We sell plain lighting to offices and workbenches and need an articulated desk lamp for close work.
It is a low-priced catalogue article, so cost weighs heavily in every choice.

1. Volume: 20,000 a year.
2. It holds to the edge of a desk 15 to 60 mm thick, without drilling or marking it. A user who tightens the fixing hard by hand (3 Nm) must not break it.
3. It turns full circle at the desk and lifts off its fixing without tools.
4. The middle of the lit tube reaches at least 750 mm from the point where the lamp turns, and is then at least 250 mm above the desk.
5. One hand moves the light with no more than 10 N, and it stays where it is left. The shade's angle to the desk changes by less than 1 degree while its height is changed.
6. The shade tips through at least 150 degrees, swings at least 75 degrees to each side and rolls at least 110 degrees each way. Twisting it against the end of its roll with 3 Nm must not break it.
7. Leaning on the arm halfway along with 30 N must not bend it.
8. It takes the 11 W G23 tube that our customers stock, with the starter in its cap: 235 mm long, pins 23 mm apart, cap 32 x 18 mm. Supply is 230 V, 50 Hz, input at most 18 W. The switch is on the shade.
9. Dry indoor use, IP20, class II without earth, with a flat European plug on at least 1.2 m of cord.
10. The shade is at most 450 mm long and 90 mm wide. The whole lamp weighs at most 2 kg.
11. The maker is a metal and plastics shop with its own powder coating. It has no welding, and assembles by hand at benches with hand tools and small presses.

# The design

**Holding on to the desk**

The hard hand sets the clamp. At a friction of 0.14 in thread and tip, an M8 screw turns 3 Nm into about 2.4 kN. That force acts 26 mm from the middle of the clamp's spine, so the spine bends under 62 Nm. A bent steel strip 38 x 6 mm would bear 62,400 / 228 = 274 MPa, past the 235 MPa of mild steel. A thicker strip would still need the socket as a second piece, fixed on without welding. I choose a die-cast aluminium C. Its spine is an I-section 24 x 22 mm and bears about 55 MPa.

The top jaw is harder. Where it leaves the spine, it bears about 80 MPa as a plain beam, 38 mm wide and 8.5 mm thick. The narrower spine gathers that stress, so the root gets a 4 mm radius. I estimate 130 MPa there and 155 at worst, against a yield of 160. A cork pad protects the desk top, and a steel cup on the screw's tip stands still against the underside while the screw turns.

The lamp stands in the clamp by its weight: an 11.8 mm steel pin, 34 mm deep in a 12 mm bore. It turns freely and lifts out. The play lets the neck drop by 0.2 / 34 x 627 = 4 mm at full reach.

**Arms that float**

Hinged single arms would tip the shade whenever its height changed. Two parallelograms in series keep its angle, so each arm is a pair of bars with 330 mm between pivots.

Something must carry the weight. With 0.4 kg assumed for head and neck, a counterweight 100 mm behind the upper pivot would weigh 0.4 x 330 / 100 = 1.3 kg, and the lower arm would need another. The limit is 2 kg for everything. Extension springs do the work for well under 100 g. Two run from ears on the base bracket to a point 202 mm up the front bar, and two from the elbow to a point 180 mm along the bottom bar. Their fixed ends stand 61 and 54 mm above the pivots of those bars, so an arm that comes down stretches its springs as its weight gains leverage.

Springs never match the weight exactly, so friction takes the rest. Every pivot has two nylon washers, pressed by disc springs with 210 N, or 420 N at the base, where about 60 N goes into closing the fork. With a friction of 0.2 and a mean radius of 4.1 mm, the lower arm holds 0.2 x 4.1 x 2 x (360 + 360 + 210 + 210) = 1.9 Nm, and the upper 1.4 Nm. I estimate that the springs leave at most 0.6 and 0.2 Nm unbalanced.

The bars are 12 mm square steel tube with a 0.8 mm wall. They are stock, need only sawing and drilling, and hide the cable. Nylon plugs in their ends carry the pivots, which saves welding bushes in. A 4 mm spring pin through the rear bar lands on the bracket's cheeks and ends the forward lean at 45.5 degrees. If someone then leans on the elbow with 30 N, the rear bar bears about 80 MPa at its largest mounting hole.

Two more of these pins end the folds, one between the bracket's cheeks and one between the neck plates. The bracket's pin is pressed in before the nuts draw the fork shut, so its grip takes some of their force from the washers; how much is to be tested. Each stops a bar while the pair is still 30 mm apart. Bars that folded until they touched, about 12 mm apart, would let the play in the pivots tip the shade by an estimated 2.3 degrees. At 30 mm it is 2.3 x 12 / 30 = 0.9 degrees from each arm. That costs the lowest and rearmost positions: the lower arm leans back only 10 degrees and the upper one drops only 18 below level, so the tube of a level shade comes no lower than 332 - 330 x sin 18 = 230 mm above the desk.

**Where the choke goes**

An 11 W tube on a 4 W choke draws 15 W. The choke weighs 300 g. In the head it would add 0.3 x 9.81 x 0.33 = 1 Nm to the upper arm, and the lower arm would carry it too. In a box on the rear bar, 143 mm from the pivot, it stands 81 mm out at the full forward lean and adds 0.3 x 9.81 x 0.081 = 0.24 Nm. The box is two flame-retardant polycarbonate shells with slots for the heat.

**Three turns at the neck**

A ball joint would be the simplest. But a 20 mm ball on a 9 mm stem, in a socket that reaches its equator, swings only 63 degrees each way. That is 126 degrees, and 150 are asked. I stack three plain joints instead.

Two identical glass-filled nylon halves tip between the neck plates on an M5 bolt, and grip a zinc spindle that rolls between them. The bolt passes through a groove round the spindle's journal, so the spindle cannot pull out. The halves meet only at heels 10.9 mm below the bolt, while the journal lies 6.5 mm above it. The journal therefore gets 10.9 / 17.4 = 63% of the bolt's 325 N, and one nut sets both frictions. A lug stops the roll before the cable can wind up. With 3 Nm against that stop, the 7.5 mm hollow waist of the spindle bears about 39 MPa in shear. The shank beyond it is cored from below, which leaves an open section 3 mm thick and some 16 mm long round its bend, and bears more: about 3 x 3,000 / (16 x 3 x 3) = 63 MPa.

The head swings on the spindle's eye, and a hand knob clamps it from below. A keyed washer turns with the head, so swinging doesn't work the knob loose.

**Mains inside plastic**

The shade is polycarbonate and its cover PC-ABS, both flame-retardant. The knob's nut is moulded into a closed boss, so its screw cannot reach the wiring. Cable, bushings, tube holder, switch, choke and plug with cord are bought. A bright aluminium reflector lies over the tube, which runs lengthwise in the shade, and a spring clip holds the tube near its far end.

**Making and assembling 20,000**

This volume pays for dies. The clamp and spindle are die-cast with draft and cored pockets. Plates, bracket and cup are pressed from sheet, with round corners. Housings have 2 mm walls, and vents that open along the pull. Screw and swivel pin are cold headed.

Clamp and base bracket come first. The rear bar gets its cable, plugs and complete box on the bench, then goes into the bracket with the front bar. Elbow plates, upper bars and neck follow. The wired head goes on the spindle, and the springs are hooked on last, when the friction is set with hand tools.

**Against the brief**

1. Volume: the processes suit it. Not costed: parts, dies and assembly have to be costed before release.
2. Desk: 10 to 66 mm, met. Hard tightening is to be tested: the top jaw's root has little margin. Leaving the desk unmarked is missed: the steel cup's rim then presses on the underside with 2,400 / 247 = 10 MPa, which may mark soft board. The cup must become a stiff plate faced with cork and longer along the desk's edge only, as the spine stands 15 mm from the screw's axis. Its size has to be worked out from what soft board bears, and it may be at most 66 - 60 = 6 mm thicker than the cup. It must also be kept from turning with the screw, or its long ends strike the spine; how has to be worked out too.
3. Full turn and lifting off: met. Nothing locks the pin, so a pull upward also lifts the lamp out. That stays open: the buyer must be asked whether the pin needs a catch that opens by hand.
4. Reach: the neck's bolt stands 231 + 47 + 330 + 22 - 3 = 627 mm out, and the tube's middle 872 mm, at 332 mm above the desk. Met. The rear bar's stop pin costs reach, since a level lower arm would stand 99 mm further out, but it keeps the box off the spring ears.
5. Hand force: (1.9 + 0.6) / 0.33 = 7.6 N at most to move the arms by the sums above; force and holding are to be tested. Rolling the shade against its 0.45 Nm of friction takes 5.8 N on each of two edges 78 mm apart. A second disc spring on the tilt bolt would make that 11.5 N, so there is only one. It halves the friction in tipping too, and a head swung fully aside pulls at the roll with an estimated 0.25 x 9.81 x 0.125 = 0.31 Nm, so the head's holding is to be tested, there above all. The lower springs are weak between 60 and 70 degrees, at an estimated 50 to 67% of the weight's moment, and lean on friction there. Constant angle: missed, as the two folded arms can add up to 2 x 0.9 = 1.8 degrees. The pivots need a closer fit with a third of the play, for 2 x 0.9 / 3 = 0.6 degrees, to be measured with both arms folded. How to get it has to be worked out. The 2.3 degrees over 12 mm are 0.48 mm of play, and the third of it that may stay, 0.16 mm, can be used up by the undersize of an M4 thread alone; the holes in the plates are painted besides.
6. Tip 180, swing 92 each way, roll 135 each way: met. The 3 Nm twist is to be tested on the nylon ledges and the spindle's cored shank.
7. Leaning: the rear bar has ample margin, at 80 MPa against 235; the riveted pin and the clamp are to be tested under it.
8. Tube, 15 W and switch on the shade: met.
9. Class II and IP20: to be tested, with the box's temperature, as only 0.8 mm of air lies over the choke. Plug with 1.5 m of cord: met.
10. Shade 397 x 78 mm, lamp 1.8 kg: met.
11. No welding, bench assembly: met.

**A marked desk and a tipping shade**

The changes to cup and pivots aren't yet in the model that follows. Both hold up its release.

design.py (build123d, millimetres) builds the pieces and their assembly, and ends with product, the parts list, where each made piece names the folder of its shop programs. Its other words: bodies: what moves as one, the first standing still; joins: how the copies of a body hold; joints: a tree, each at 0 in the pose drawn; stops: copies that meet at the end of a range; loops: pins that close a linkage; springs: their two ends; cables: drawn only; order: each copy with the way it comes from, and how far; show: about six seconds of the product at work; stands: false if it is held, hung or bolted down; mounted: what a wall, door or bench holds; comes_out: pulls right out; yearly: how many are made in a year; spec: the ratings, loads, sizes and flows of such a product. Part 1 of 2:

FILE: design.py
"""Clamp-on balanced-arm task lamp for an 11 W G23 tube."""
import math

from build123d import *


SWIVEL, LOWER, UPPER = -33, 87, 23
TILT, ROLL, SWING = 14, -11, 33
DESK, DESK_T = 165, 25  # height of the desk's top, and its thickness

# Clamp: origin on the swivel axis, level with the desk's top
JAW_W, JAW_REACH, JAW_TIP, JAW_ROOT = 38, 58, 4, 8.5
SPINE_W, SPINE_D, FLANGE = 24, 22, 3.5  # I-section
THROAT, FOOT, SCREW_Y = 74, 16, -26
JAW_R, FOOT_R = 4, 7  # where the jaws meet the spine
RECESS_X, RECESS_TOP, RECESS_H = 5.5, -0.3, 10  # floor, top and height of the recesses beside the socket
PAD, PAD_Y, PAD_DROP = (35, 43, 1.5), -36, 1.25  # cork under the jaw, and how far below its crown it ends
SOCKET_D, SOCKET_BOSS, SOCKET_TOP, SOCKET_DEPTH = 12, 17, 12, 37
SCREW_D, SCREW_PITCH, SCREW_L, RUNOUT = 8, 1.25, 75, 1.5  # M8
SCREW_HEAD, TOMMY_D, TOMMY_L, TOMMY_HOLE = 11, 5, 60, 4.97
TIP_D, TIP_L, CUP_FLOAT = 5, 5.3, 0.3
CUP_D, CUP_T, CUP_FLAT, CUP_DISH = 26, 2.5, 12, 3.5
PIN_D, PIN_L, PIN_COLLAR_D, PIN_COLLAR = 11.8, 34, 20, 3
TENON_D, RIVET_D, RIVET_H = 7, 11, 2

# Arms: x forward and z up, from the rear bar's lower pivot
BAR, BAR_WALL, BAR_R, BAR_L, TAIL = 12, 0.8, 1, 330, 6
SHEET, WASHER, PIVOT_HOLE = 1.5, 1, 4.3
INSIDE = BAR / 2 + WASHER
OUTSIDE = INSIDE + SHEET
SPIGOT_D, SPIGOT_L, SPIGOT_HOLE, PLUG_HEAD = 6, 4, 6.2, 1.5  # friction washers and bar plugs
PIVOT_DISC, NECK_DISC = (8, 4.2, 0.4, 0.2), (10, 5.2, 0.5, 0.25)  # DIN 2093 A: outside, bore, thickness, cone
STOP_D, STOP_AT, STOP_L, LOWER_STOP = 4, 21, 20, 45.5  # a spring pin in the rear bar lands on the bracket's cheeks
LOWER_FOLD, UPPER_FOLD = 100, -18  # where pins in bracket and neck stop the bars, 30 mm apart
BASE_PIN, NECK_PIN = Vector(21.4, 0, 6), Vector(-12, 0, 12.35)  # from the bracket's rear pivot and the neck's lower one
LOWER_PAIR, UPPER_PAIR = Vector(34, 0, -19), Vector(-16, 0, 37)
ELBOW_STEP, ELBOW_HOOK = Vector(47, 0, -4), Vector(33, 0, 50)
ELBOW_CENTRE, ELBOW_R = (26, 6), 33
NECK_BOLT, TILT_PIN, TILT_PIN_L = Vector(22, 0, 34.5), Vector(17, 0, 17), 18  # behind the cord
NECK = [(-23, 45, 7), (44, 46.5, 11), (2, -11, 6), (-9, -2, 6), (-19, 12, 7)]  # x, z, corner radius
LOWER_ANCHOR, UPPER_ANCHOR = 202, 180
CORD, CABLE_D = (5.4, 3.4), 4.4  # the flat head cord is drawn round
GROMMET_HOLE, GROMMET_BORE = 8, 6
REAR_GROMMETS = [(230, 1), (305, -1)]  # place along the bar, and side
TOP_GROMMETS = [(22, -1), (319, 1)]
CORD_RUN, CORD_SIDE = 14, 2.7  # from a grommet the cord sweeps over to the tube's far wall
ELBOW_SLACK = [(13, -7, 110), (13, 14, 55), (32, 18, -30), (51, 23, 60)]  # x, z and heading of the cord's bow between the elbow plates

# Base bracket
PIN_X, WEB_Z, WEB_X = 3, -26, (-7, 16)
BRACKET_T, BEND_R = 2.5, 1.25
FORK = INSIDE + 0.2  # 0.12 for the paint on bar and cheek, and 0.08 to slide the bar in, which the nuts draw shut
CHEEK_Y, CHEEK_Z = FORK + BRACKET_T, WEB_Z + BRACKET_T + BEND_R
EAR_Z, EAR_X, EAR_LEAN, EAR_HOLE, EAR_HOLE_D = 14, (18, 30), 19, (43, 29), 3
CHEEK = [(WEB_X[0], CHEEK_Z, 0), (WEB_X[1], CHEEK_Z, 0), (WEB_X[1], -20.5, 1.5), (23, -20.5, 3), (29, -25.5, 5), (48.5, -25.5, 6.5),
         (24, 1, 8), (EAR_X[1], EAR_Z, 0), (EAR_X[0], EAR_Z, 0), (WEB_X[0], 5, 7)]
EAR = [(EAR_X[0], 0, 0), (EAR_X[1], 0, 0), (50, 30, 4), (42, 36, 4)]

# Springs
SPRING_D, LOWER_WIRE, UPPER_WIRE = 9, 1.1, 1.0  # wire sizes
SLEEVE_D, SLEEVE_L, HOOK_D, HOOK_L = 7.8, 11, 5.6, 2

# Neck
TILT_HOLE, SPINDLE_D, SPINDLE_UP, SPINDLE_L = 5.3, 9, 6.5, 58
HALF_R, HALF_L, HALF_H, HALF_GAP, HEEL = 12.5, 18, 14, 0.4, (7, 3)
JOURNAL_D, SEAT_D, WAIST_D, SPINDLE_TAIL = 10.96, 11, 7.5, 21
DOWEL_D, DOWEL_AT = 2.5, (4.5, -7.5)  # each half is dowelled into the other
LUG_L, LUG_W, LUG_H = 5, 3.2, 6.5
ROLL_STOP, SWING_STOP, TILT_STOPS = 135, 92, (-106, 74)
EYE_R, EYE_H = 11, 10
KEY_WASHER_D, KEY_WASHER_HOLE, TAB_X, TAB = 20, 5.1, 17, (6, 2.4)  # the washer under the eye straddles a tab of the cover
KNOB_D, KNOB_H, KNOB_HUB, KNOB_DOME, KNOB_FLUTES, KNOB_SINK, KNOB_PITCH = 25, 9.5, 0.5, 5, 8, 4.5, 0.8

# Head: origin on the knob's axis, level with the shade's rim
WALL, DRAFT = 2, 1.5
SHADE_R, SHADE_H, SHADE_BACK, SHADE_TIP = 39, 38, -22, 375
SLANT_X, TIP_H = 278, 4.5
GROOVE_X, GROOVE_W, GROOVE_DEPTH, GROOVE_PITCH, GROOVES = -14, 6, 0.6, 13.6, 6
SWITCH_X, SWITCH_Z, SWITCH_RIM, ROCK = 7, 36.5, (15, 10.5, 1.5), 11
SWITCH_CUT, SWITCH_PANEL = (13.5, 8.5), 1.5
TRAY_X, TRAY_H, COVER_W = (6, 68), 9.5, 73.2
COVER_SCREWS = [(x, y, z) for x, z in ((10.5, -TRAY_H), (58, 3 - TRAY_H)) for y in (-27, 27)]
BOSS_D, BOSS_Z, PILOT, CLEAR, WELL = 6, 8.5, 2.4, 3.2, 6.2  # for 2.9 tapping screws
GUARD_AT, GUARD_HOLE, GUARD_L, GUARD_IN = (15, -18), 8, 14, 5
GRIP_X, GRIP_Z, GRIP_T, GRIP_GAP = 28, 8, 2.5, 2.6  # the cord clamp squeezes the sheath by a quarter
GRIP_SCREWS = [(GRIP_X, GUARD_AT[1] + y) for y in (-7, 7)]
NUT_Z, NUT_H, NUT_THREAD = 3, 10, 6  # DIN 1587 M5
HOLDER, HOLDER_SCREWS = (24, 40, 24), [(39, -11), (39, 11)]
TUBE_Z, TUBE_L, KEY, CAP, G23_PINS, LIMB_D, LIMBS = 14, 235, (20, 16.3, 17), (22, 32, 18), 23, 12.5, 14.8  # G23 cap, IEC 60061
FOIL, FOIL_R, REFLECTOR_X, REFLECTOR_Z, REFLECTOR_SCREWS = 0.4, 2.4, (72, 285), 29, (95, 255)
REFLECTOR = [(13, 0), (24, -8), (31, -24)]  # half of the section
CLIP, CLIP_W = [(11, 0), (13.8, -15.5), (11, -20.5), (13.6, -24.5)], 8  # drawn 0.3 into the glass

# Ballast box: x along the rear bar, z away from it
BOX_AT, BOX_L, BOX_W, BOX_H, SEAM = 131, 174, 61, 38, 12
BOX_CORNER, FRONT_EDGE, BACK_EDGE = 11, 4, 10
NOTCH_W, NOTCH_L, MAINS_D = 16, 13, 6.2  # cord entries
BUSHINGS = {-1: ((6, 6), 11.1, 10, 6, 9), 1: (CORD, 10, 9, 5.6, 8.4)}  # by end: cord, hole, flats, head and tail
BOX_SCREWS = [(x, y) for x in (-74, 74) for y in (-19, 19)]
BOX_SLOTS = (BOSS_D + 0.8, BOSS_D + 0.3), (CLEAR + 0.5, CLEAR)  # for the back's bosses and their screws, as the shells shrink unequally
BOX_MOUNTS, MOUNT_HOLE, ACCESS_HOLE, TOWER = (-60, 60), 4, 7.5, 26
VENTS, VENT_X, VENT_PITCH, VENT_W = 25, -5, 4.6, 2
CHOKE, CHOKE_FOOT, CHOKE_HOLES, CHOKE_X, CHOKE_Z = (85, 41, 28), 1, 75, 12, 7.2  # 28 x 41 ballast section
CHOKE_SCREWS = [(CHOKE_X + x, 0) for x in (-CHOKE_HOLES / 2, CHOKE_HOLES / 2)]
STRIP_X, STRIP_Z, STRIP_H = -46, 9, 6.4
PLUG_T = 13.7  # CEE 7/16 plug

UP, DOWN = (Align.CENTER, Align.CENTER, Align.MIN), (Align.CENTER, Align.CENTER, Align.MAX)
SIDES = (-1, 1)


def rounded(corners):
    """A face from corners (x, y, radius)."""
    with BuildSketch() as face:
        Polygon(*[c[:2] for c in corners], align=None)
        for x, y, r in corners:
            if r:
                fillet(face.vertices().sort_by_distance((x, y, 0))[0], r)
    return face.sketch


def hexagon(flats):
    with BuildSketch() as face:
        RegularPolygon(flats / 2, 6, major_radius=False)
    return face.sketch


def peg(d, z0, z1, draft=0.5):
    """A boss or core pin that is d across at z0 and widens toward z1."""
    with BuildPart() as cone:
        with BuildSketch(Plane.XZ):
            Polygon((0, z0), (d / 2, z0), (d / 2 + abs(z1 - z0) * math.tan(math.radians(draft)), z1), (0, z1), align=None)
        revolve(axis=Axis.Z)
    return cone.part


def drafted(outline, z0, z1, angle):
    """The outline at z0, narrowing toward z1."""
    with BuildPart() as block:
        with BuildSketch(Plane.XY.offset(z0)):
            add(outline)
        extrude(amount=z1 - z0)
        draft(block.faces().filter_by(Plane.XY, reverse=True), Plane((0, 0, z0), z_dir=(0, 0, z1 - z0)), angle)
    return block.part


def rib(length, width, z0, z1, angle=0.6):
    return drafted(Face.make_rect(length, width), z0, z1, angle)


def clamp_recesses():
    """They core the root of the jaw from both flanks, down to the socket's wall."""
    with BuildPart() as cores:
        with BuildSketch(Plane.YZ.offset(RECESS_X)), Locations((0, RECESS_TOP - RECESS_H / 2)):
            RectangleRounded(SPINE_D - 2 * FLANGE, RECESS_H, 1.2)
        extrude(amount=SPINE_W / 2 + JAW_R - RECESS_X, taper=-2.5)
        Cylinder(SOCKET_BOSS / 2, SOCKET_DEPTH, mode=Mode.SUBTRACT)
        mirror(about=Plane.YZ)
    return cores.part


def clamp_casting():
    back, low, nose = SPINE_D / 2, -THROAT - FOOT, SCREW_Y - 9
    with BuildPart() as clamp:
        with BuildSketch(Plane.YZ):
            add(rounded([(-JAW_REACH, 0, 1), (back + 3, 0, 1), (back + 3, JAW_ROOT, 3), (-back, JAW_ROOT, 20), (-JAW_REACH, JAW_TIP, 2.5)]))
        extrude(amount=JAW_W / 2, taper=0.8)
        with BuildSketch():
            RectangleRounded(JAW_W + 1, 2 * JAW_REACH + 1, 6)
        extrude(amount=SOCKET_TOP, mode=Mode.INTERSECT)
        with BuildSketch(Plane.YZ):
            add(rounded([(-back, 1, 0), (-back, -THROAT, FOOT_R), (nose, -THROAT, 2), (nose, low, 2), (back, low, 18), (back, 1, 0)]))
        extrude(amount=SPINE_W / 2, taper=1.2)
        with BuildSketch(Plane.YZ.offset(SPINE_W / 2)):  # pocket between the flanges
            a, top, end = back - FLANGE, SOCKET_TOP - SOCKET_DEPTH - 6, SCREW_Y + 8
            add(rounded([(-a, top, 3), (-a, -THROAT - FLANGE, 7), (end, -THROAT - FLANGE, 3), (end, low + FLANGE, 3), (a, low + FLANGE, 14), (a, top, 3)]))
        extrude(amount=2 - SPINE_W / 2, taper=3.5, mode=Mode.SUBTRACT)
        fillet(clamp.faces().filter_by(Plane.YZ).sort_by(Axis.X)[1].edges(), 1)
        mirror(about=Plane.YZ)
        root = clamp.edges().filter_by_position(Axis.Z, -0.1, 0.5).filter_by_position(Axis.Y, -back - 1, 1)
        fillet([e for e in root if e.center().length < back + 2], JAW_R)  # root of the jaw: the loaded front and the flanks, then the rear
        fillet(clamp.edges().filter_by_position(Axis.Z, -0.1, 0.5).filter_by_position(Axis.Y, back - 0.5, back + 0.5), 0.8)
        add(clamp_recesses(), mode=Mode.SUBTRACT)
        add(peg(SOCKET_BOSS, SOCKET_TOP, JAW_ROOT - 2, 15))
    return clamp.part


def make_clamp():
    with BuildPart() as clamp:
        add(clamp_casting())
        with Locations((0, 0, SOCKET_TOP)):
            Hole(SOCKET_D / 2, SOCKET_DEPTH)
        with Locations((0, SCREW_Y, -THROAT + 1)):
            Cylinder(SCREW_D / 2, FOOT + 2, align=DOWN, mode=Mode.SUBTRACT)
    return clamp.part


def make_clamp_screw():
    core = (SCREW_D - 0.65 * SCREW_PITCH) / 2
    with BuildPart() as screw:
        Cylinder(SCREW_D / 2, SCREW_L - RUNOUT, align=DOWN)
        Cylinder(core, SCREW_L, align=DOWN)
        Cylinder(TIP_D / 2, TIP_L, align=UP)
        chamfer(screw.edges().sort_by(Axis.Z)[-1], 0.5)
        with Locations((0, 0, -SCREW_L - SCREW_HEAD / 2)):
            Cylinder(SCREW_HEAD / 2, SCREW_HEAD)
            chamfer(screw.edges().sort_by(Axis.Z)[0], 0.8)
            Cylinder(TOMMY_HOLE / 2, SCREW_HEAD + 1, rotation=(0, 90, 0), mode=Mode.SUBTRACT)
    return screw.part


def make_pressure_cup():
    under = [(TIP_D / 2 + 0.15, 0), (CUP_FLAT / 2, 0), (CUP_FLAT / 2 + CUP_DISH, CUP_DISH), (CUP_D / 2, CUP_DISH)]
    with BuildPart() as cup:
        with BuildSketch(Plane.XZ):
            Polygon(*under, *[(r, z + CUP_T) for r, z in under[::-1]], align=None)
        revolve(axis=Axis.Z)
    return cup.part


def make_swivel_pin():
    with BuildPart() as pin:
        Cylinder(PIN_D / 2, PIN_L, align=DOWN)
        chamfer(pin.edges().sort_by(Axis.Z)[0], 1)
        Cylinder(PIN_COLLAR_D / 2, PIN_COLLAR, align=UP)
        Cylinder(TENON_D / 2, PIN_COLLAR + BRACKET_T, align=UP)
        with Locations((0, 0, PIN_COLLAR + BRACKET_T)):
            Cylinder(RIVET_D / 2, RIVET_H, align=UP)
    return pin.part


EAR_BEND = Axis((0, CHEEK_Y + BEND_R, EAR_Z), (-1, 0, 0))
EAR_PLANE = Plane(Location(EAR_BEND.position, (90 - EAR_LEAN, 0, 0))).offset(BEND_R)


def make_base_bracket():
    with BuildPart() as bracket:
        with BuildSketch(Plane.XZ.offset(-CHEEK_Y)):
            add(rounded(CHEEK))
            with Locations((BASE_PIN.X, BASE_PIN.Z)):
                Circle(STOP_D / 2, mode=Mode.SUBTRACT)
            with Locations((0, 0), (LOWER_PAIR.X, LOWER_PAIR.Z)):
                Circle(PIVOT_HOLE / 2, mode=Mode.SUBTRACT)
        extrude(amount=BRACKET_T)
        top, bottom = bracket.faces().sort_by(Axis.Z)[-1], bracket.faces().filter_by(Plane.XY).sort_by_distance((0, FORK, CHEEK_Z))[0]
        revolve(top, EAR_BEND, EAR_LEAN)
        revolve(bottom, Axis((0, FORK - BEND_R, CHEEK_Z), (-1, 0, 0)), 90)
        with BuildSketch(EAR_PLANE):
            add(rounded(EAR))
            with Locations(EAR_HOLE):
                Circle(EAR_HOLE_D / 2, mode=Mode.SUBTRACT)
        extrude(amount=BRACKET_T)
        with Locations((sum(WEB_X) / 2, 0, WEB_Z)):
            Box(WEB_X[1] - WEB_X[0], 2 * (FORK - BEND_R), BRACKET_T, align=UP)
        mirror(about=Plane.XZ)
        with Locations((PIN_X, 0, WEB_Z)):
            Cylinder(TENON_D / 2 + 0.05, BRACKET_T, align=UP, mode=Mode.SUBTRACT)
    return bracket.part


def bar(cross=(), grommets=(), mounts=()):
    with BuildPart() as tube:
        with BuildSketch(Plane.YZ.offset(-TAIL)):
            RectangleRounded(BAR, BAR, BAR_R)
            offset(amount=-BAR_WALL, mode=Mode.SUBTRACT)
        extrude(amount=BAR_L + 2 * TAIL)
        for x, d in ((0, SPIGOT_HOLE), (BAR_L, SPIGOT_HOLE), *cross):
            with Locations((x, 0)):
                Cylinder(d / 2, BAR, rotation=(90, 0, 0), mode=Mode.SUBTRACT)
        for x, side in grommets:
            with Locations((x, 0, side * BAR / 2)):
                Cylinder(GROMMET_HOLE / 2, BAR / 2, mode=Mode.SUBTRACT)
        for x in mounts:
            with Locations((BOX_AT + x, 0)):
                Cylinder(MOUNT_HOLE / 2, BAR, mode=Mode.SUBTRACT)
                Cylinder(ACCESS_HOLE / 2, BAR, align=DOWN, mode=Mode.SUBTRACT)
    return tube.part


def make_rear_bar():
    return bar(cross=[(STOP_AT, STOP_D)], grommets=REAR_GROMMETS, mounts=BOX_MOUNTS)


def make_front_bar():
    return bar(cross=[(LOWER_ANCHOR, PIVOT_HOLE)])


def make_top_bar():
    return bar(grommets=TOP_GROMMETS)


def make_bottom_bar():
    return bar(cross=[(UPPER_ANCHOR, PIVOT_HOLE)])


def make_bar_plug():
    """Two ribs grip the tube, and the head sets the hole's depth."""
    bore, end, y = BAR - 2 * BAR_WALL, -TAIL - PLUG_HEAD, BAR / 2
    with BuildPart() as plug:
        add(drafted(rounded([(-TAIL, -y, 0), (-TAIL, y, 0), (end, y, 1.2), (end, -y, 1.2)]), 0, y, 0.6))
        with Locations((-1, 0)):
            add(rib(2 * TAIL, bore - 0.4, 0, bore / 2 - 0.2))
        with Locations((-4, 0), (3.8, 0)):
            add(rib(0.8, bore + 0.08, 0, bore / 2 + 0.04))
        add(peg(SPIGOT_D - 0.18, 0, y, 0.6), mode=Mode.SUBTRACT)
        mirror(about=Plane.XY)
    return plug.part


def make_friction_washer():
    """Its spigot is pressed through the tube's wall into the plug, and its chamfer leads it between the plates."""
    with BuildPart() as washer:
        Cylinder(BAR / 2, WASHER, align=UP)
        chamfer(washer.edges().sort_by(Axis.Z)[-1], 0.5)
        add(peg(SPIGOT_D - 0.06, -SPIGOT_L, 0))
        chamfer(washer.edges().sort_by(Axis.Z)[0], 0.3)
        add(peg(PIVOT_HOLE - 0.2, -SPIGOT_L, WASHER), mode=Mode.SUBTRACT)
    return washer.part


def make_elbow_plate():
    holes = [Vector(), LOWER_PAIR, ELBOW_STEP, ELBOW_STEP + UPPER_PAIR, ELBOW_HOOK]
    with BuildPart() as plate:
        with BuildSketch() as outline:
            with Locations(ELBOW_CENTRE):
                Circle(ELBOW_R)
            add(rounded([(24, 25, 0), (52, 24, 0), (ELBOW_HOOK.X + 3.5, ELBOW_HOOK.Z + 6.5, 5), (ELBOW_HOOK.X - 6.5, ELBOW_HOOK.Z + 6.5, 5)]))
            fillet([outline.vertices().sort_by_distance(p)[0] for p in ((25, 39, 0), (49, 29, 0))], 6)
            with Locations(*[(p.X, p.Z) for p in holes]):
                Circle(PIVOT_HOLE / 2, mode=Mode.SUBTRACT)
        extrude(amount=SHEET)
    return plate.part


def make_neck_plate():
    with BuildPart() as plate:
        with BuildSketch():
            add(rounded(NECK))
            with Locations((0, 0), (UPPER_PAIR.X, UPPER_PAIR.Z)):
                Circle(PIVOT_HOLE / 2, mode=Mode.SUBTRACT)
            with Locations((NECK_BOLT.X, NECK_BOLT.Z)):
                Circle(TILT_HOLE / 2, mode=Mode.SUBTRACT)
            with Locations((TILT_PIN.X, TILT_PIN.Z), (NECK_PIN.X, NECK_PIN.Z)):
                Circle(STOP_D / 2, mode=Mode.SUBTRACT)
        extrude(amount=SHEET)
    return plate.part


def make_spring_sleeve():
    with BuildPart() as sleeve:
        add(peg(SLEEVE_D, SLEEVE_L - HOOK_L, 0, 0.6))
        Cylinder(HOOK_D / 2, SLEEVE_L, align=UP)  # the hook lies on this neck, behind the screw's head or its nut
        add(peg(PIVOT_HOLE - 0.1, SLEEVE_L, 0, 0.6), mode=Mode.SUBTRACT)
    return sleeve.part


def spring(ends, wire, twist):
    """An open hook at each end, the second turned by twist; drawn as closed rings on a plain tube."""
    length, r = (ends[1] - ends[0]).length, (SPRING_D - wire) / 2
    with BuildPart() as coil:
        with Locations((0, 0, length / 2)):
            Cylinder(SPRING_D / 2, length - 4 * r + wire)
            Hole(SPRING_D / 2 - wire)
        with Locations(Location((0, 0, r), (-90, 0, 0)), Pos(Z=length - r) * Rot(Z=twist) * Rot(X=90)):
            Torus(r, wire / 2)
            with Locations((0, -r - 0.1)):  # the last coil runs into the hook
                Box(2 * r, wire / 2, wire / 2)
        Box(2 * SPRING_D, 2 * SPRING_D, length, align=UP, mode=Mode.INTERSECT)
    return coil.part


def make_lower_spring():
    return spring(LOWER_ENDS[0], LOWER_WIRE, 90)


def make_upper_spring():
    return spring(UPPER_ENDS[0], UPPER_WIRE, 0)

def make_bearing_half():
    """The halves meet only at their heels, so the journal takes 0.63 of the bolt's force. The wings stop the spindle's lug."""
    x, reach, rim = HALF_L / 2, HALF_L / 2 + LUG_L, 2
    outline = rounded([(-7, -HALF_R, 4), (7, -HALF_R, 4), (reach, -3, 2), (reach, SPINDLE_UP, 0), (-reach, SPINDLE_UP, 0), (-reach, -3, 2)])
    with BuildSketch() as recess:
        add(rounded([(-6, rim - HALF_R, 2), (6, rim - HALF_R, 2), (11, -4, 0.8), (-11, -4, 0.8)]))
        Circle(TILT_HOLE / 2 + rim, mode=Mode.SUBTRACT)
    with BuildPart() as half:
        add(drafted(outline, HALF_GAP, INSIDE, 0.7))
        with BuildSketch(Plane.YZ), Locations(Location((SPINDLE_UP, 0), ROLL_STOP)):
            Circle(SPINDLE_D / 2 + 0.2)
            with Locations((0, LUG_W / 2)):
                Rectangle(HALF_H, HALF_H, align=(Align.MIN, Align.MAX))
        extrude(amount=reach, both=True, mode=Mode.SUBTRACT)
        add(drafted(rounded([(-x, -4, 0), (x, -4, 0), (x, HALF_H, 2), (-x, HALF_H, 2)]), HALF_GAP, INSIDE, 0.7))
        add(drafted(recess.sketch, INSIDE, 3, 2), mode=Mode.SUBTRACT)
        with Locations((0, SPINDLE_UP)):
            Cylinder(SEAT_D / 2, HALF_L, rotation=(0, 90, 0), mode=Mode.SUBTRACT)
        with Locations((0, HEEL[1] / 2 + 0.1 - HALF_R)):
            add(rib(*HEEL, HALF_GAP, 0, 5))
        add(peg(TILT_HOLE - 0.1, INSIDE, 0, 0.6), mode=Mode.SUBTRACT)
        with Locations((0, SPINDLE_UP / 2)):  # takes off the feather edge between hole and seat
            add(rib(TILT_HOLE - 1, SPINDLE_UP, 0, SEAT_D / 2 - 0.1), mode=Mode.SUBTRACT)
        with Locations(DOWEL_AT):
            add(peg(DOWEL_D, -2, HALF_GAP))
        with Locations((-DOWEL_AT[0], DOWEL_AT[1])):
            add(peg(DOWEL_D + 0.2, HALF_GAP, INSIDE), mode=Mode.SUBTRACT)
    return half.part

def spindle_cores():
    """Pockets in the underside of shank and eye."""
    x0, x1 = HALF_L / 2 + 3, SPINDLE_L - EYE_R - 0.5
    with BuildSketch() as pockets:
        with Locations(((x0 + x1) / 2, 0)):
            SlotOverall(x1 - x0, 3)
        with Locations((SPINDLE_L, 0)):
            Circle(EYE_R - 2.5)
            Circle(5.5, mode=Mode.SUBTRACT)
    with BuildPart() as cores:
        add([drafted(face, -EYE_H / 2, 1.5, 3) for face in pockets.faces()])
        fillet(cores.edges().group_by(Axis.Z)[-1], 0.5)
    return cores.part


def spindle_bore():
    """The core that hollows tail and journal."""
    return Rot(0, 90, 0) * peg(3.5, HALF_L / 2, -2 * SPINDLE_TAIL, 1)


def make_spindle():
    x, r, journal = HALF_L / 2 - 0.3, SPINDLE_D / 2, JOURNAL_D / 2
    with BuildPart() as spindle:
        with BuildSketch(Plane.XY):  # the tilt bolt lies in the journal's groove, and the tail stops on the tilt pin
            add(rounded([(-SPINDLE_TAIL - 0.5, 0, 0), (SPINDLE_L, 0, 0), (SPINDLE_L, r, 0), (x, r, 0), (x - 0.3, journal, 0), (0.3 - x, journal, 0), (-x, r, 0), (-SPINDLE_TAIL, r, 0.8)]))
            with Locations((0, SPINDLE_UP)):
                Circle(SPINDLE_UP - WAIST_D / 2, mode=Mode.SUBTRACT)
        revolve(axis=Axis.X)
        with Locations((-(HALF_L + LUG_L) / 2 - 0.5, 0)):
            add(rib(LUG_L, LUG_W, r - 0.8, LUG_H, 1))
        with Locations((SPINDLE_L, 0)):
            add([peg(2 * EYE_R, side * EYE_H / 2, 0, 2) for side in SIDES])
            add([peg(TILT_HOLE, 0, side * EYE_H / 2, 2.5) for side in SIDES], mode=Mode.SUBTRACT)
        add([spindle_cores(), spindle_bore()], mode=Mode.SUBTRACT)
    return spindle.part


def make_key_washer():
    """Turns with the head, so that swinging the head doesn't work the knob."""
    with BuildPart() as washer:
        with BuildSketch() as outline:
            Circle(KEY_WASHER_D / 2)
            Rectangle(TAB_X + TAB[0] / 2, TAB[1] + 6, align=(Align.MIN, Align.CENTER))
            with Locations((TAB_X, 0)):
                Rectangle(TAB[0] + 1, TAB[1] + 0.15, mode=Mode.SUBTRACT)
            fillet(outline.vertices().filter_by_position(Axis.X, 1, 2 * TAB_X), 0.8)
            Circle(KEY_WASHER_HOLE / 2, mode=Mode.SUBTRACT)
        extrude(amount=WASHER)
    return washer.part


def make_knob():
    low = -KNOB_HUB - KNOB_H
    with BuildPart() as knob:
        with BuildSketch(mode=Mode.PRIVATE) as grip:
            Circle(KNOB_D / 2)
            with PolarLocations(KNOB_D / 2 + 2.8, KNOB_FLUTES, 180 / KNOB_FLUTES):
                Circle(4, mode=Mode.SUBTRACT)
            fillet(grip.vertices(), 2)
        add(drafted(grip.sketch, -KNOB_HUB, low, 3))
        with BuildSketch(Plane.XZ):
            add(rounded([(0, 0, 0), (0, low, 0), (KNOB_D / 2 - 0.5, low, KNOB_DOME), (KNOB_D / 2 + 0.5, 0, 0)]))
        revolve(axis=Axis.Z, mode=Mode.INTERSECT)
        add(peg(17.6, low + WALL + 0.5, 0, 3), mode=Mode.SUBTRACT)
        add(peg(13, 0, low + 1, 1))
        with Locations(Location((0, 0, -KNOB_SINK), (180, 0, 0))):
            add(make_knob_screw(), mode=Mode.SUBTRACT)
    return knob.part


def shade_body(inset, grooves=0):
    """The shade's outer form, or with an inset the room inside it."""
    r, slant = SHADE_R - inset, math.degrees(math.atan2(SHADE_H - TIP_H, SHADE_TIP - SLANT_X))
    with BuildPart() as body:
        with BuildSketch(Plane.XZ.shift_origin((0, 0, SHADE_H - SHADE_R))):
            Polygon((SHADE_BACK - 1, 0), (SHADE_TIP + 1, 0), (SHADE_TIP + 1, r), (SHADE_BACK - 1, r), align=None)
            for k in range(grooves):
                with Locations((GROOVE_X + GROOVE_W / 2 + k * GROOVE_PITCH, r)):
                    Trapezoid(GROOVE_W, GROOVE_DEPTH, 55, rotation=180, align=(Align.CENTER, Align.MIN), mode=Mode.SUBTRACT)
        revolve(axis=Axis((0, 0, SHADE_H - SHADE_R), (1, 0, 0)), revolution_arc=360)
        split(bisect_by=Plane.XY)
        for x, z, lean in ((SHADE_BACK, 0, DRAFT - 90), (SLANT_X, SHADE_H, slant), (SHADE_TIP, 0, 85)):
            split(bisect_by=Plane(Location((x, 0, z), (0, lean, 0))).offset(-inset), keep=Keep.BOTTOM)
        fillet(body.faces().sort_by(Axis.X)[0].edges().filter_by(GeomType.LINE, reverse=True), 3 - inset)
    return body.part


def make_shade():
    with BuildPart() as fittings:
        with Locations(*[p[:2] for p in COVER_SCREWS]):
            add(peg(BOSS_D, BOSS_Z, SHADE_H))
        with Locations(*[(x, 0) for x in REFLECTOR_SCREWS]):
            add(peg(BOSS_D, REFLECTOR_Z, SHADE_H))
        with Locations((TRAY_X[1] - WALL / 2, 0)):  # bulkhead round the holder
            add(rib(1.9, 2 * SHADE_R, SHADE_H, WALL + 0.2))
            add(rib(6, HOLDER[1] + 1.2, 0, WALL + HOLDER[2] + 0.3), mode=Mode.SUBTRACT)
        with Locations((SWITCH_X, 0)):
            add(rib(SWITCH_RIM[0] + 4, SWITCH_RIM[1] + 4, SHADE_H, SWITCH_Z - SWITCH_PANEL))
        with Locations((0, 0, SHADE_H - SHADE_R)):
            Cylinder(SHADE_R - WALL / 2, 2 * SHADE_TIP, rotation=(0, 90, 0), mode=Mode.INTERSECT)
    with BuildPart() as shade:
        add(shade_body(0, GROOVES))
        add(shade_body(WALL), mode=Mode.SUBTRACT)
        add(fittings.part)
        with Locations(*[p[:2] for p in COVER_SCREWS]):
            add(peg(PILOT - 0.1, BOSS_Z + 15, BOSS_Z), mode=Mode.SUBTRACT)
        with Locations(*[(x, 0) for x in REFLECTOR_SCREWS]):
            add(peg(PILOT - 0.1, SHADE_H - WALL, REFLECTOR_Z), mode=Mode.SUBTRACT)
        with Locations((SWITCH_X, 0, SWITCH_Z)):
            Box(SWITCH_RIM[0] + 0.4, SWITCH_RIM[1] + 0.4, WALL, align=UP, mode=Mode.SUBTRACT)
            Box(*SWITCH_CUT, WALL, align=DOWN, mode=Mode.SUBTRACT)
    return shade.part


def tray(inset):
    """The deep part of the cover, notched round the spindle's eye, or with an inset the room inside it."""
    with BuildSketch() as outline:
        with Locations((sum(TRAY_X) / 2, 0)):
            RectangleRounded(TRAY_X[1] - TRAY_X[0] - 2 * inset, COVER_W - 2 * inset, 1)
        Circle(EYE_R + 0.7 + inset, mode=Mode.SUBTRACT)
    return drafted(outline.sketch, WALL, inset - TRAY_H, 1)


def make_cover():
    back, y = SHADE_BACK + WALL + 0.5, COVER_W / 2
    with BuildPart() as cover:
        add(tray(0))
        add(drafted(rounded([(back, -y, 2), (20, -y, 0), (20, y, 0), (back, y, 2)]), WALL, 0, 1))
        add(tray(WALL), mode=Mode.SUBTRACT)
        add(peg(13.6, NUT_Z + NUT_H + WALL, WALL, 3))  # a closed boss parts the moulded-in nut from the wiring
        fillet(cover.edges().sort_by(Axis.Z)[-1], 5)
        with Locations((0, 0, NUT_Z)):
            add(make_knob_nut(), mode=Mode.SUBTRACT)
        Cylinder(TILT_HOLE / 2, NUT_Z + NUT_THREAD, align=UP, mode=Mode.SUBTRACT)
        with Locations((TAB_X, 0)):
            add(rib(*TAB, -TRAY_H, -EYE_H - 2 * WASHER))
        with Locations((4, -6), (4, 6)):
            add(rib(44, 1.8, WALL, 12))
        with Locations((19, -6), (19, 6)):
            add(rib(14, 1.9, WALL - TRAY_H, WALL))
        with Locations((GRIP_X, GUARD_AT[1])):  # saddle of the cord clamp
            add(rib(1.8, 10, WALL - TRAY_H, GRIP_Z - GRIP_GAP))
        for places, top in ((HOLDER_SCREWS, WALL), (GRIP_SCREWS, GRIP_Z)):
            with Locations(*places):
                add(peg(BOSS_D, top, WALL - TRAY_H))
                add(peg(PILOT - 0.15, WALL - TRAY_H, top), mode=Mode.SUBTRACT)
        for x, y, z in COVER_SCREWS:
            with Locations((x, y)):
                add(peg(BOSS_D, BOSS_Z, WALL - TRAY_H))
                if z > -TRAY_H:
                    add(peg(WELL + 3, z + WALL, WALL - TRAY_H, 1))
                    add(peg(WELL, z, -TRAY_H, 1), mode=Mode.SUBTRACT)
                add(peg(CLEAR, -TRAY_H, BOSS_Z), mode=Mode.SUBTRACT)
        with Locations(GUARD_AT):
            Hole(GUARD_HOLE / 2)
    return cover.part


def channel(half, length):
    """Thin strip, bent to a symmetric section and hanging from z = 0."""
    with BuildPart() as strip:
        with BuildSketch(Plane.YZ.shift_origin((0, 0, -FOIL / 2))):
            with BuildLine():
                FilletPolyline(*[(-y, z) for y, z in half[::-1]], *half, radius=FOIL_R + FOIL / 2)
            trace(line_width=FOIL)
        extrude(amount=length / 2, both=True)
    return strip.part


def make_reflector():
    with BuildPart() as reflector:
        with Locations((sum(REFLECTOR_X) / 2, 0)):
            add(channel(REFLECTOR, REFLECTOR_X[1] - REFLECTOR_X[0]))
        with Locations(*[(x, 0) for x in REFLECTOR_SCREWS]):
            Hole(CLEAR / 2)
    return reflector.part


def make_tube_clip():
    with BuildPart() as clip:
        add(channel(CLIP, CLIP_W))
        Hole(CLEAR / 2)
    return clip.part


def box_body(inset, z):
    """One half of the box from the seam to z, or with an inset the room inside it."""
    with BuildSketch() as outline:
        RectangleRounded(BOX_L - 2 * inset, BOX_W - 2 * inset, BOX_CORNER - inset)
    with BuildSketch() as notches, GridLocations(BOX_L, 1, 2, 1):
        RectangleRounded(2 * (NOTCH_L + inset), NOTCH_W + 2 * inset, 1.5 + inset)
    with BuildPart() as body:
        add(drafted(outline.sketch, SEAM, z, DRAFT))
        fillet(body.faces().sort_by(Axis.Z)[0 if z < SEAM else -1].edges(), (FRONT_EDGE if z < SEAM else BACK_EDGE) - inset)
        add([drafted(face, SEAM, z, -DRAFT) for face in notches.faces()], mode=Mode.SUBTRACT)
    return body.part


def bushing_seats():
    with BuildPart() as seats:
        for end, (_, hole, flats, *_) in BUSHINGS.items():
            with BuildSketch(Plane.YZ.shift_origin((0, 0, SEAM))):
                Circle(hole / 2)
                Rectangle(hole, flats, mode=Mode.INTERSECT)
            extrude(amount=end * BOX_L / 2)
    return seats.part


def box_shell(z):
    with BuildPart() as shell:
        add(box_body(0, z))
        add(box_body(WALL, z + math.copysign(WALL, SEAM - z)), mode=Mode.SUBTRACT)
        add(bushing_seats(), mode=Mode.SUBTRACT)
    return shell.part


def make_box_front():
    with BuildPart() as shell:
        add(box_shell(0))
        with Locations((VENT_X, 0)), GridLocations(VENT_PITCH, 25, VENTS, 2):
            Box(VENT_W, 11, WALL, align=UP, mode=Mode.SUBTRACT)
        with Locations(*BOX_SCREWS):
            add(peg(WELL + 3.2, TOWER + 1, WALL))
            add(peg(WELL, TOWER - WALL, 0), mode=Mode.SUBTRACT)
        for slot, depth in zip(BOX_SLOTS, (1, 1 + WALL)):
            with BuildSketch(Plane.XY.offset(TOWER + 1)), Locations(*BOX_SCREWS):
                SlotOverall(*slot)
            extrude(amount=-depth, mode=Mode.SUBTRACT)
        with Locations(*[(x, 0) for x in BOX_MOUNTS]):  # bosses, and a rib that keeps the terminal strip from turning
            add(peg(7.3, 10.8, WALL))
            add(peg(2.7, 9.3, 0), mode=Mode.SUBTRACT)
        with Locations((STRIP_X, 0)):
            add(peg(5.5, STRIP_Z, WALL))
            add(peg(1.7, WALL - 0.3, STRIP_Z), mode=Mode.SUBTRACT)
        with Locations(*CHOKE_SCREWS):  # the choke stands on the ends of its foot, with air all round its core
            add(peg(BOSS_D + 1, CHOKE_Z, WALL))
            add(peg(PILOT - 0.1, 1.2, CHOKE_Z), mode=Mode.SUBTRACT)
        with Locations((STRIP_X + 9.1, 0)):
            add(rib(1.4, 11, WALL, STRIP_Z + 1.5))
    return shell.part


def make_box_back():
    with BuildPart() as shell:
        add(box_shell(BOX_H))
        with Locations((VENT_X, 0)), GridLocations(VENT_PITCH, BOX_W, VENTS, 2):
            add(rib(VENT_W + 0.2, 2 * BACK_EDGE + 2, BOX_H, BOX_H - 12, 1), mode=Mode.SUBTRACT)
        with Locations(*BOX_SCREWS):
            add(peg(BOSS_D, TOWER, BOX_H - WALL / 2))
            add(peg(PILOT - 0.15, TOWER + 8.5, TOWER), mode=Mode.SUBTRACT)
        with Locations((STRIP_X + 8, 0)), GridLocations(1, 32, 1, 2):  # baffles between the vents and the terminals
            add(rib(40, 1.4, BOX_H - WALL, TOWER - 4))
    return shell.part


# Bought parts: their outsides only
def make_screw(d, length, head_d, head_h):
    with BuildPart() as screw:
        Cylinder(head_d / 2, head_h, align=UP)
        fillet(screw.edges().sort_by(Axis.Z)[-1], head_h / 2)
        with Locations((0, 0, head_h)), PolarLocations(0, 2, angular_range=180):
            Box(head_d / 2, d / 5, head_h, mode=Mode.SUBTRACT)
        Cylinder(d / 2, length, align=DOWN)
    return screw.part


def make_nut(d, flats, thick, height=0):
    with BuildPart() as nut:
        extrude(hexagon(flats), thick)
        if height:
            Cylinder(flats / 2 - 0.2, height, align=UP)
        Hole(d / 2)
    return nut.part


def make_ring(bore, d, height):
    with BuildPart() as ring:
        Cylinder(d / 2, height, align=UP)
        Hole(bore / 2)
    return ring.part


def make_knob_nut():
    with BuildPart() as nut:
        Cylinder(3.8, NUT_H, align=UP)
        fillet(nut.edges().sort_by(Axis.Z)[-1], 3.7)
        extrude(hexagon(8), 4)
        Cylinder(2.5, NUT_THREAD, align=UP, mode=Mode.SUBTRACT)
    return nut.part


def make_disc_spring(d, bore, thick, cone):
    """Drawn unloaded; the nut presses three quarters of its cone flat."""
    with BuildPart() as disc:
        with BuildSketch(Plane.XZ):
            Polygon((d / 2, 0), (d / 2, thick), (bore / 2, thick + cone), (bore / 2, cone), align=None)
        revolve(axis=Axis.Z)
    return disc.part


def make_spring_pin(length):
    with BuildPart() as pin:
        Cylinder(STOP_D / 2, length, align=DOWN)
        chamfer(pin.edges().filter_by(GeomType.CIRCLE), 0.75, 0.4)
        Hole(STOP_D / 2 - 0.8)
        with Locations((0, -STOP_D / 2)):
            Box(0.48, STOP_D, length, align=DOWN, mode=Mode.SUBTRACT)
    return pin.part


def make_cup_retainer():
    r = TIP_D / 2 - 0.04  # its teeth bite into the screw's tip
    with BuildPart() as washer:
        with BuildSketch(Plane.XZ):
            Polygon((5.75, 0), (5.75, 0.25), (4.5, 0.25), (r, 1.25), (r, 1), (4.5, 0), align=None)
        revolve(axis=Axis.Z)
        with PolarLocations(r + 0.5, 6):
            Box(2, 0.7, 3, mode=Mode.SUBTRACT)
    return washer.part


def make_jaw_pad():
    """It takes up the draft of the jaw's underside, and lies flat on the desk."""
    with BuildPart() as pad:
        with BuildSketch():
            RectangleRounded(*PAD[:2], 4)
        extrude(amount=PAD[2])
    return pad.part


def make_knob_screw():
    with BuildPart() as bolt:
        extrude(hexagon(8), 3.5)
        Cylinder(2.5, 25, align=DOWN)
    return bolt.part


def make_tommy_bar():
    with BuildPart() as pin:
        Cylinder(TOMMY_D / 2, TOMMY_L, align=UP)
        chamfer(pin.edges().filter_by(GeomType.CIRCLE), 0.5)
    return pin.part


def make_grommet():
    with BuildPart() as grommet:
        with Locations((0, 0, 0.5), (0, 0, -BAR_WALL - 0.5)):
            Cylinder(GROMMET_HOLE / 2 + 1, 1)
        Cylinder(GROMMET_HOLE / 2, BAR_WALL, align=DOWN)
        Hole(GROMMET_BORE / 2)
    return grommet.part


def make_bushing(cord, hole, flats, head, tail):
    r, y = hole / 2, flats / 2
    with BuildPart() as bushing:
        with BuildSketch(Plane.XZ):
            Polygon((0, -tail), (r - 0.9, -tail), (r + 0.5, -WALL - 0.2), (r - 0.1, -WALL - 0.2), (r - 0.1, 0), (r + 1.5, 0), (r + 1.5, head), (0, head), align=None)
        revolve(axis=Axis.Z)
        with BuildSketch(Plane.YZ):
            Rectangle(2 * y - 0.2, tail, align=(Align.CENTER, Align.MAX))
            Rectangle(2 * y + 2.4, head, align=(Align.CENTER, Align.MIN))
        extrude(amount=hole, both=True, mode=Mode.INTERSECT)
        with BuildSketch():
            RectangleRounded(*cord, cord[1] / 2 - 0.1)
        extrude(amount=tail, both=True, mode=Mode.SUBTRACT)
    return bushing.part


def make_cord_guard():
    r = GUARD_HOLE / 2
    with BuildPart() as guard:
        with BuildSketch(Plane.XZ):
            Polygon((0, -GUARD_L), (3.3, -GUARD_L), (3.7, -0.8), (r + 0.7, -0.8), (r + 0.7, 0), (r, 0), (r, WALL), (r + 0.6, WALL), (r - 0.6, GUARD_IN), (0, GUARD_IN), align=None)
        revolve(axis=Axis.Z)
        with BuildSketch():
            SlotOverall(*CORD, rotation=90)
        extrude(amount=GUARD_L, both=True, mode=Mode.SUBTRACT)
    return guard.part


def make_cord_clamp():
    with BuildPart() as clamp:
        with BuildSketch():
            SlotCenterToCenter(GRIP_SCREWS[1][1] - GRIP_SCREWS[0][1], BOSS_D, rotation=90)
        extrude(amount=GRIP_T)
        with Locations(*[(0, y - GUARD_AT[1]) for _, y in GRIP_SCREWS]):
            Hole(CLEAR / 2)
    return clamp.part


def make_switch_housing():
    with BuildPart() as housing:
        Box(*SWITCH_RIM, align=UP)
        Box(SWITCH_CUT[0] - 0.3, SWITCH_CUT[1] - 0.3, 10.5, align=DOWN)
        with BuildSketch(Plane.XZ):  # snap wedges
            end = SWITCH_CUT[0] / 2 - 0.2
            Polygon((end, -SWITCH_PANEL), (end + 0.75, -SWITCH_PANEL - 0.1), (end, -7), align=None)
            mirror(about=Plane.YZ)
        extrude(amount=2, both=True)
        with Locations((0, 0, -4)):
            Box(11.2, 6.8, 6, align=UP, mode=Mode.SUBTRACT)
        with Locations((0, 0, SWITCH_RIM[2] / 2)):
            Cylinder(0.65, 7.7, rotation=(90, 0, 0), mode=Mode.SUBTRACT)
        with Locations((0, 0, -10.5), (5, 0, -10.5)):
            Box(0.8, 2.8, 6, align=DOWN)
    return housing.part


def make_switch_rocker():
    with BuildPart() as rocker:
        with BuildSketch(Plane.XZ):
            Circle(5.45)
            Polygon((0, 1.3), (-6, 2.5), (-6, -2), (6, -2), (6, 2.5), align=None, mode=Mode.INTERSECT)
        extrude(amount=3.25, both=True)
        Cylinder(0.6, 7.6, rotation=(90, 0, 0))
    return rocker.part


def make_tube_cap():
    with BuildPart() as cap:
        with Locations((CAP[0] / 2, 0)):
            Box(*CAP)
        fillet(cap.edges().filter_by(Axis.X), 5)
        with Locations((-KEY[0] / 2, 0)):
            Box(*KEY)
        with BuildSketch(Plane.XZ):  # lugs for the holder's spring clips
            Polygon((-16, KEY[2] / 2), (-11, KEY[2] / 2), (-12, KEY[2] / 2 + 0.7), align=None)
            mirror(about=Plane.XZ)
        extrude(amount=3, both=True)
        with GridLocations(1, G23_PINS, 1, 2):
            Cylinder(1.15, 13.6, rotation=(0, 90, 0))
    return cap.part


def make_tube_glass():
    length = TUBE_L - KEY[0] - CAP[0]
    with BuildPart() as glass:
        with BuildSketch(Plane.YZ.offset(CAP[0])):
            with GridLocations(LIMBS, 1, 2, 1):
                Circle(LIMB_D / 2)
        extrude(amount=length)
        fillet(glass.edges().group_by(Axis.X)[-1], 4)
        with Locations((CAP[0] + length - 12, 0)):
            Cylinder(3.5, LIMBS, rotation=(90, 0, 0))
    return glass.part


def make_holder():
    face = TRAY_X[1]
    with BuildPart() as holder:
        with Locations((face - HOLDER[0] / 2, 0, WALL)):
            Box(*HOLDER, align=UP)
        with Locations((HOLDER_SCREWS[0][0], 0, WALL)):
            Box(10, 32, 2.5, align=UP)
        with Locations(*HOLDER_SCREWS):
            Hole(CLEAR / 2)
        with Locations((face, 0, TUBE_Z)):
            Box(2 * KEY[0] + 1, KEY[1] + 0.2, KEY[2] + 0.2, mode=Mode.SUBTRACT)
            with Locations((-14, 0)):
                Box(5.8, 6.4, KEY[2] + 2, mode=Mode.SUBTRACT)
            with GridLocations(1, G23_PINS, 1, 2):
                Cylinder(1.15, 16, rotation=(0, 90, 0), mode=Mode.SUBTRACT)
    return holder.part


def make_choke():
    with BuildPart() as choke:
        Box(*CHOKE[:2], CHOKE_FOOT, align=UP)
        Box(40, *CHOKE[1:], align=UP)
        with Locations((0, 0, CHOKE[2] / 2)):
            Box(58, 32, 22)
        with Locations((-33, 9.5, 18)):  # shrouded push-in terminals
            Box(8, 10, 8)
        with GridLocations(CHOKE_HOLES, 1, 2, 1):
            Hole(CLEAR / 2 + 0.15)
    return choke.part


def make_terminal_strip():
    with BuildPart() as strip:
        Box(13, 5.1, 2.5, align=UP)
        with GridLocations(8, 1, 2, 1):
            Box(7, 16.5, STRIP_H, align=UP)
            with GridLocations(1, 8.4, 1, 2):
                Cylinder(3.05, 13, align=UP)
            with Locations((0, 0, 3.4)):
                Cylinder(1.4, 17, rotation=(90, 0, 0), mode=Mode.SUBTRACT)
        Hole(1.35)
    return strip.part

def make_mains_plug():
    with BuildPart() as plug:
        for z, w, f, h in ((0, 18, 13, PLUG_T / 2), (19, 18, 13, PLUG_T / 2), (34, 8.5, 5.5, 5)):
            with BuildSketch(Plane.XY.offset(z)):
                add(rounded([(-w, 0, 2), (-f, -h, 2), (f, -h, 2), (w, 0, 2), (f, h, 2), (-f, h, 2)]))
        loft(ruled=True)
        Cylinder(4, 52, align=UP)
        with GridLocations(18.6, 1, 2, 1):
            Cylinder(2, 19, align=DOWN)
    return plug.part


# Where the pieces stand
def along(length, angle):
    return Vector(length, 0, 0).rotate(Axis.Y, -angle)


def on_arm(p, y=0, angle=0):
    return ARM * Pos(p.X, y, p.Z) * Rot(0, -angle, 0)


def outward(p, y):
    """A place on a cross pin, with z pointing away from the arm's middle."""
    return on_arm(p, y) * Rot(-math.copysign(90, y), 0, 0)


def spot(place, *p):
    return (place * Pos(*p)).position


def way(place, *d):
    return spot(place, *d) - place.position


def stacked(disc, count):
    """The working height of nested disc springs."""
    return count * disc[2] + disc[3] / 4


def hooked(a, b, past_a, past_b):
    """The ends of a spring whose hooks reach so far past its anchors."""
    u = (b - a).normalized()
    return a - u * past_a, b + u * past_b


CLAMP = Pos(0, 0, DESK)
CUP_Z = -PAD_DROP - DESK_T - CUP_DISH - CUP_T
SCREW = CLAMP * Pos(0, SCREW_Y, CUP_Z)
PIN = CLAMP * Pos(0, 0, SOCKET_TOP) * Rot(0, 0, SWIVEL)
ARM = PIN * Pos(-PIN_X, 0, PIN_COLLAR - WEB_Z)
ELBOW = along(BAR_L, LOWER)

NECK_AT = ELBOW + ELBOW_STEP + along(BAR_L, UPPER)
PIVOTS = [Vector(), LOWER_PAIR, ELBOW, ELBOW + LOWER_PAIR, ELBOW + ELBOW_STEP, ELBOW + ELBOW_STEP + UPPER_PAIR, NECK_AT, NECK_AT + UPPER_PAIR]
PIVOT_STACKS = [(CHEEK_Y, 2)] * 2 + [(OUTSIDE, 1)] * 6  # outer face, and disc springs; the second disc closes the fork
REAR, FRONT, BOTTOM, TOP = on_arm(PIVOTS[0], 0, LOWER), on_arm(PIVOTS[1], 0, LOWER), on_arm(PIVOTS[4], 0, UPPER), on_arm(PIVOTS[5], 0, UPPER)
BAR_ENDS = [place * Pos(x, 0) * Rot(0, turn, 0) for place in (REAR, FRONT, BOTTOM, TOP) for x, turn in ((0, 0), (BAR_L, 180))]
RUBS = [FORK, INSIDE, FORK, *[INSIDE] * 5]  # where each end's washers rub; the fork's room is drawn under its washers
ANCHORS = [(PIVOTS[1] + along(LOWER_ANCHOR, LOWER), BAR / 2), (PIVOTS[4] + along(UPPER_ANCHOR, UPPER), BAR / 2), (ELBOW + ELBOW_HOOK, OUTSIDE)]
BOLT = NECK_AT + NECK_BOLT
BEARING = on_arm(BOLT, 0, TILT)
SPINDLE = BEARING * Pos(0, 0, SPINDLE_UP) * Rot(ROLL, 0, 0)
HEAD = SPINDLE * Pos(SPINDLE_L, 0, EYE_H / 2) * Rot(0, 0, SWING)
KEYED = HEAD * Pos(0, 0, -EYE_H - WASHER)
KNOB = KEYED * Pos(0, 0, -stacked(NECK_DISC, 1) - WASHER)
SWITCH = HEAD * Pos(SWITCH_X, 0, SWITCH_Z)
TUBE = HEAD * Pos(TRAY_X[1], 0, TUBE_Z)
BOX = REAR * Pos(BOX_AT, 0, BAR / 2)
PLUG = Pos(90, 45, PLUG_T / 2) * Rot(0, 0, -90) * Rot(90, 0, 0)  # the 1.5 m cord is drawn short
FLIP = Rot(180, 0, 0)

EAR_EYE = EAR_PLANE.from_local_coords((*EAR_HOLE, BRACKET_T / 2))
HOOKS = [[spot(outward(p, side * y), 0, 0, SLEEVE_L - HOOK_L / 2) for side in SIDES] for p, y in ANCHORS]
LOWER_ENDS = [hooked(spot(ARM, EAR_EYE.X, side * EAR_EYE.Y, EAR_EYE.Z), hook, -0.5, (HOOK_D + LOWER_WIRE) / 2) for side, hook in zip(SIDES, HOOKS[0])]
UPPER_ENDS = [hooked(a, b, *[(HOOK_D + UPPER_WIRE) / 2] * 2) for a, b in zip(HOOKS[2], HOOKS[1])]

if __name__ == "__main__":
    elbow_plate, neck_plate, plug, sleeve, half = make_elbow_plate(), make_neck_plate(), make_bar_plug(), make_spring_sleeve(), make_bearing_half()
    pivot_screw, lock_nut, washer = make_screw(4, 25, 8, 3.1), make_nut(4, 7, 3.2, 5), make_friction_washer()
    base_screw, pivot_disc, neck_disc = make_screw(4, 30, 8, 3.1), make_disc_spring(*PIVOT_DISC), make_disc_spring(*NECK_DISC)
    case_screw, short_screw, mount_screw = make_screw(2.9, 9.5, 5.5, 2.4), make_screw(2.9, 6.5, 5.5, 2.4), make_screw(3.5, 9.5, 6.6, 2.9)
    anchor_screw, cover_screw = make_screw(4, 40, 8, 3.1), make_screw(2.9, 25, 5.5, 2.4)
    grommet, lower_spring, upper_spring, stop_pin = make_grommet(), make_lower_spring(), make_upper_spring(), make_spring_pin(STOP_L)
    assembly = Compound(children=[
        CLAMP * make_clamp(),  # Clamp-1
        SCREW * make_clamp_screw(),  # Clamp screw-1
        SCREW * make_pressure_cup(),  # Pressure cup-1
        SCREW * Pos(0, 0, CUP_T + CUP_FLOAT) * make_cup_retainer(),  # Cup retainer-1
        CLAMP * Pos(0, PAD_Y, -PAD_DROP) * make_jaw_pad(),  # Jaw pad-1
        SCREW * Location((-TOMMY_L / 2, 0, -SCREW_L - SCREW_HEAD / 2), (0, 90, 0)) * make_tommy_bar(),  # Tommy bar-1
        PIN * make_swivel_pin(),  # Swivel pin-1
        ARM * make_base_bracket(),  # Base bracket-1
        REAR * make_rear_bar(),  # Rear bar-1
        FRONT * make_front_bar(),  # Front bar-1
        BOTTOM * make_bottom_bar(),  # Bottom bar-1
        TOP * make_top_bar(),  # Top bar-1
        *[end * Rot(90, 0, 0) * plug for end in BAR_ENDS],  # Bar plug
        *[end * Location((0, side * (y - WASHER), 0), (-90 * side, 0, 0)) * washer for end, y in zip(BAR_ENDS, RUBS) for side in SIDES],  # Friction washer
        *[place * stop_pin for place in (REAR * Location((STOP_AT, STOP_L / 2, 0), (-90, 0, 0)), outward(BASE_PIN, STOP_L / 2), outward(NECK_AT + NECK_PIN, STOP_L / 2))],  # Stop pin
        *[place * Rot(90 - 90 * side, 0, 0) * Pos(x, 0, BAR / 2) * grommet for place, holes in ((REAR, REAR_GROMMETS), (TOP, TOP_GROMMETS)) for x, side in holes],  # Grommet
        *[on_arm(ELBOW, y) * Rot(90, 0, 0) * elbow_plate for y in (-INSIDE, OUTSIDE)],  # Elbow plate
        *[on_arm(NECK_AT, y) * Rot(90, 0, 0) * neck_plate for y in (-INSIDE, OUTSIDE)],  # Neck plate
        *[outward(p, -CHEEK_Y) * base_screw for p in PIVOTS[:2]],  # Base screw
        *[outward(p, -OUTSIDE) * pivot_screw for p in PIVOTS[2:]],  # Pivot screw
        *[outward(p, y + k * PIVOT_DISC[2]) * pivot_disc for k in (0, 1) for p, (y, count) in zip(PIVOTS, PIVOT_STACKS) if k < count],  # Pivot disc spring
        *[outward(p, y + stacked(PIVOT_DISC, count)) * lock_nut for p, (y, count) in zip(PIVOTS, PIVOT_STACKS)],  # Pivot nut
        *[outward(p, side * y) * sleeve for p, y in ANCHORS for side in SIDES],  # Spring sleeve
        *[outward(p, -y - SLEEVE_L) * anchor_screw for p, y in ANCHORS[:2]],  # Anchor screw
        outward(ANCHORS[2][0], -OUTSIDE - SLEEVE_L) * make_screw(4, 45, 8, 3.1),  # Elbow anchor screw-1
        outward(ANCHORS[2][0], INSIDE) * FLIP * make_ring(4.3, 6, 2 * INSIDE),  # Elbow spacer-1
        *[outward(p, y + SLEEVE_L) * lock_nut for p, y in ANCHORS],  # Anchor nut
        *[Plane(a, way(ARM, 0, 1, 0).cross(b - a).cross(b - a), b - a).location * lower_spring for a, b in LOWER_ENDS],  # Lower spring
        *[Plane(a, way(ARM, 0, 1, 0).cross(b - a), b - a).location * upper_spring for a, b in UPPER_ENDS],  # Upper spring
        *[BEARING * Rot(0, 0, turn) * Rot(90, 0, 0) * half for turn in (0, 180)],  # Bearing half
        outward(BOLT, -OUTSIDE) * make_screw(5, 30, 9.5, 3.7),  # Tilt screw-1
        *[place * neck_disc for place in (outward(BOLT, OUTSIDE), KEYED * FLIP)],  # Neck disc spring
        outward(BOLT, OUTSIDE + stacked(NECK_DISC, 1)) * make_nut(5, 8, 4.7, 6.2),  # Tilt nut-1
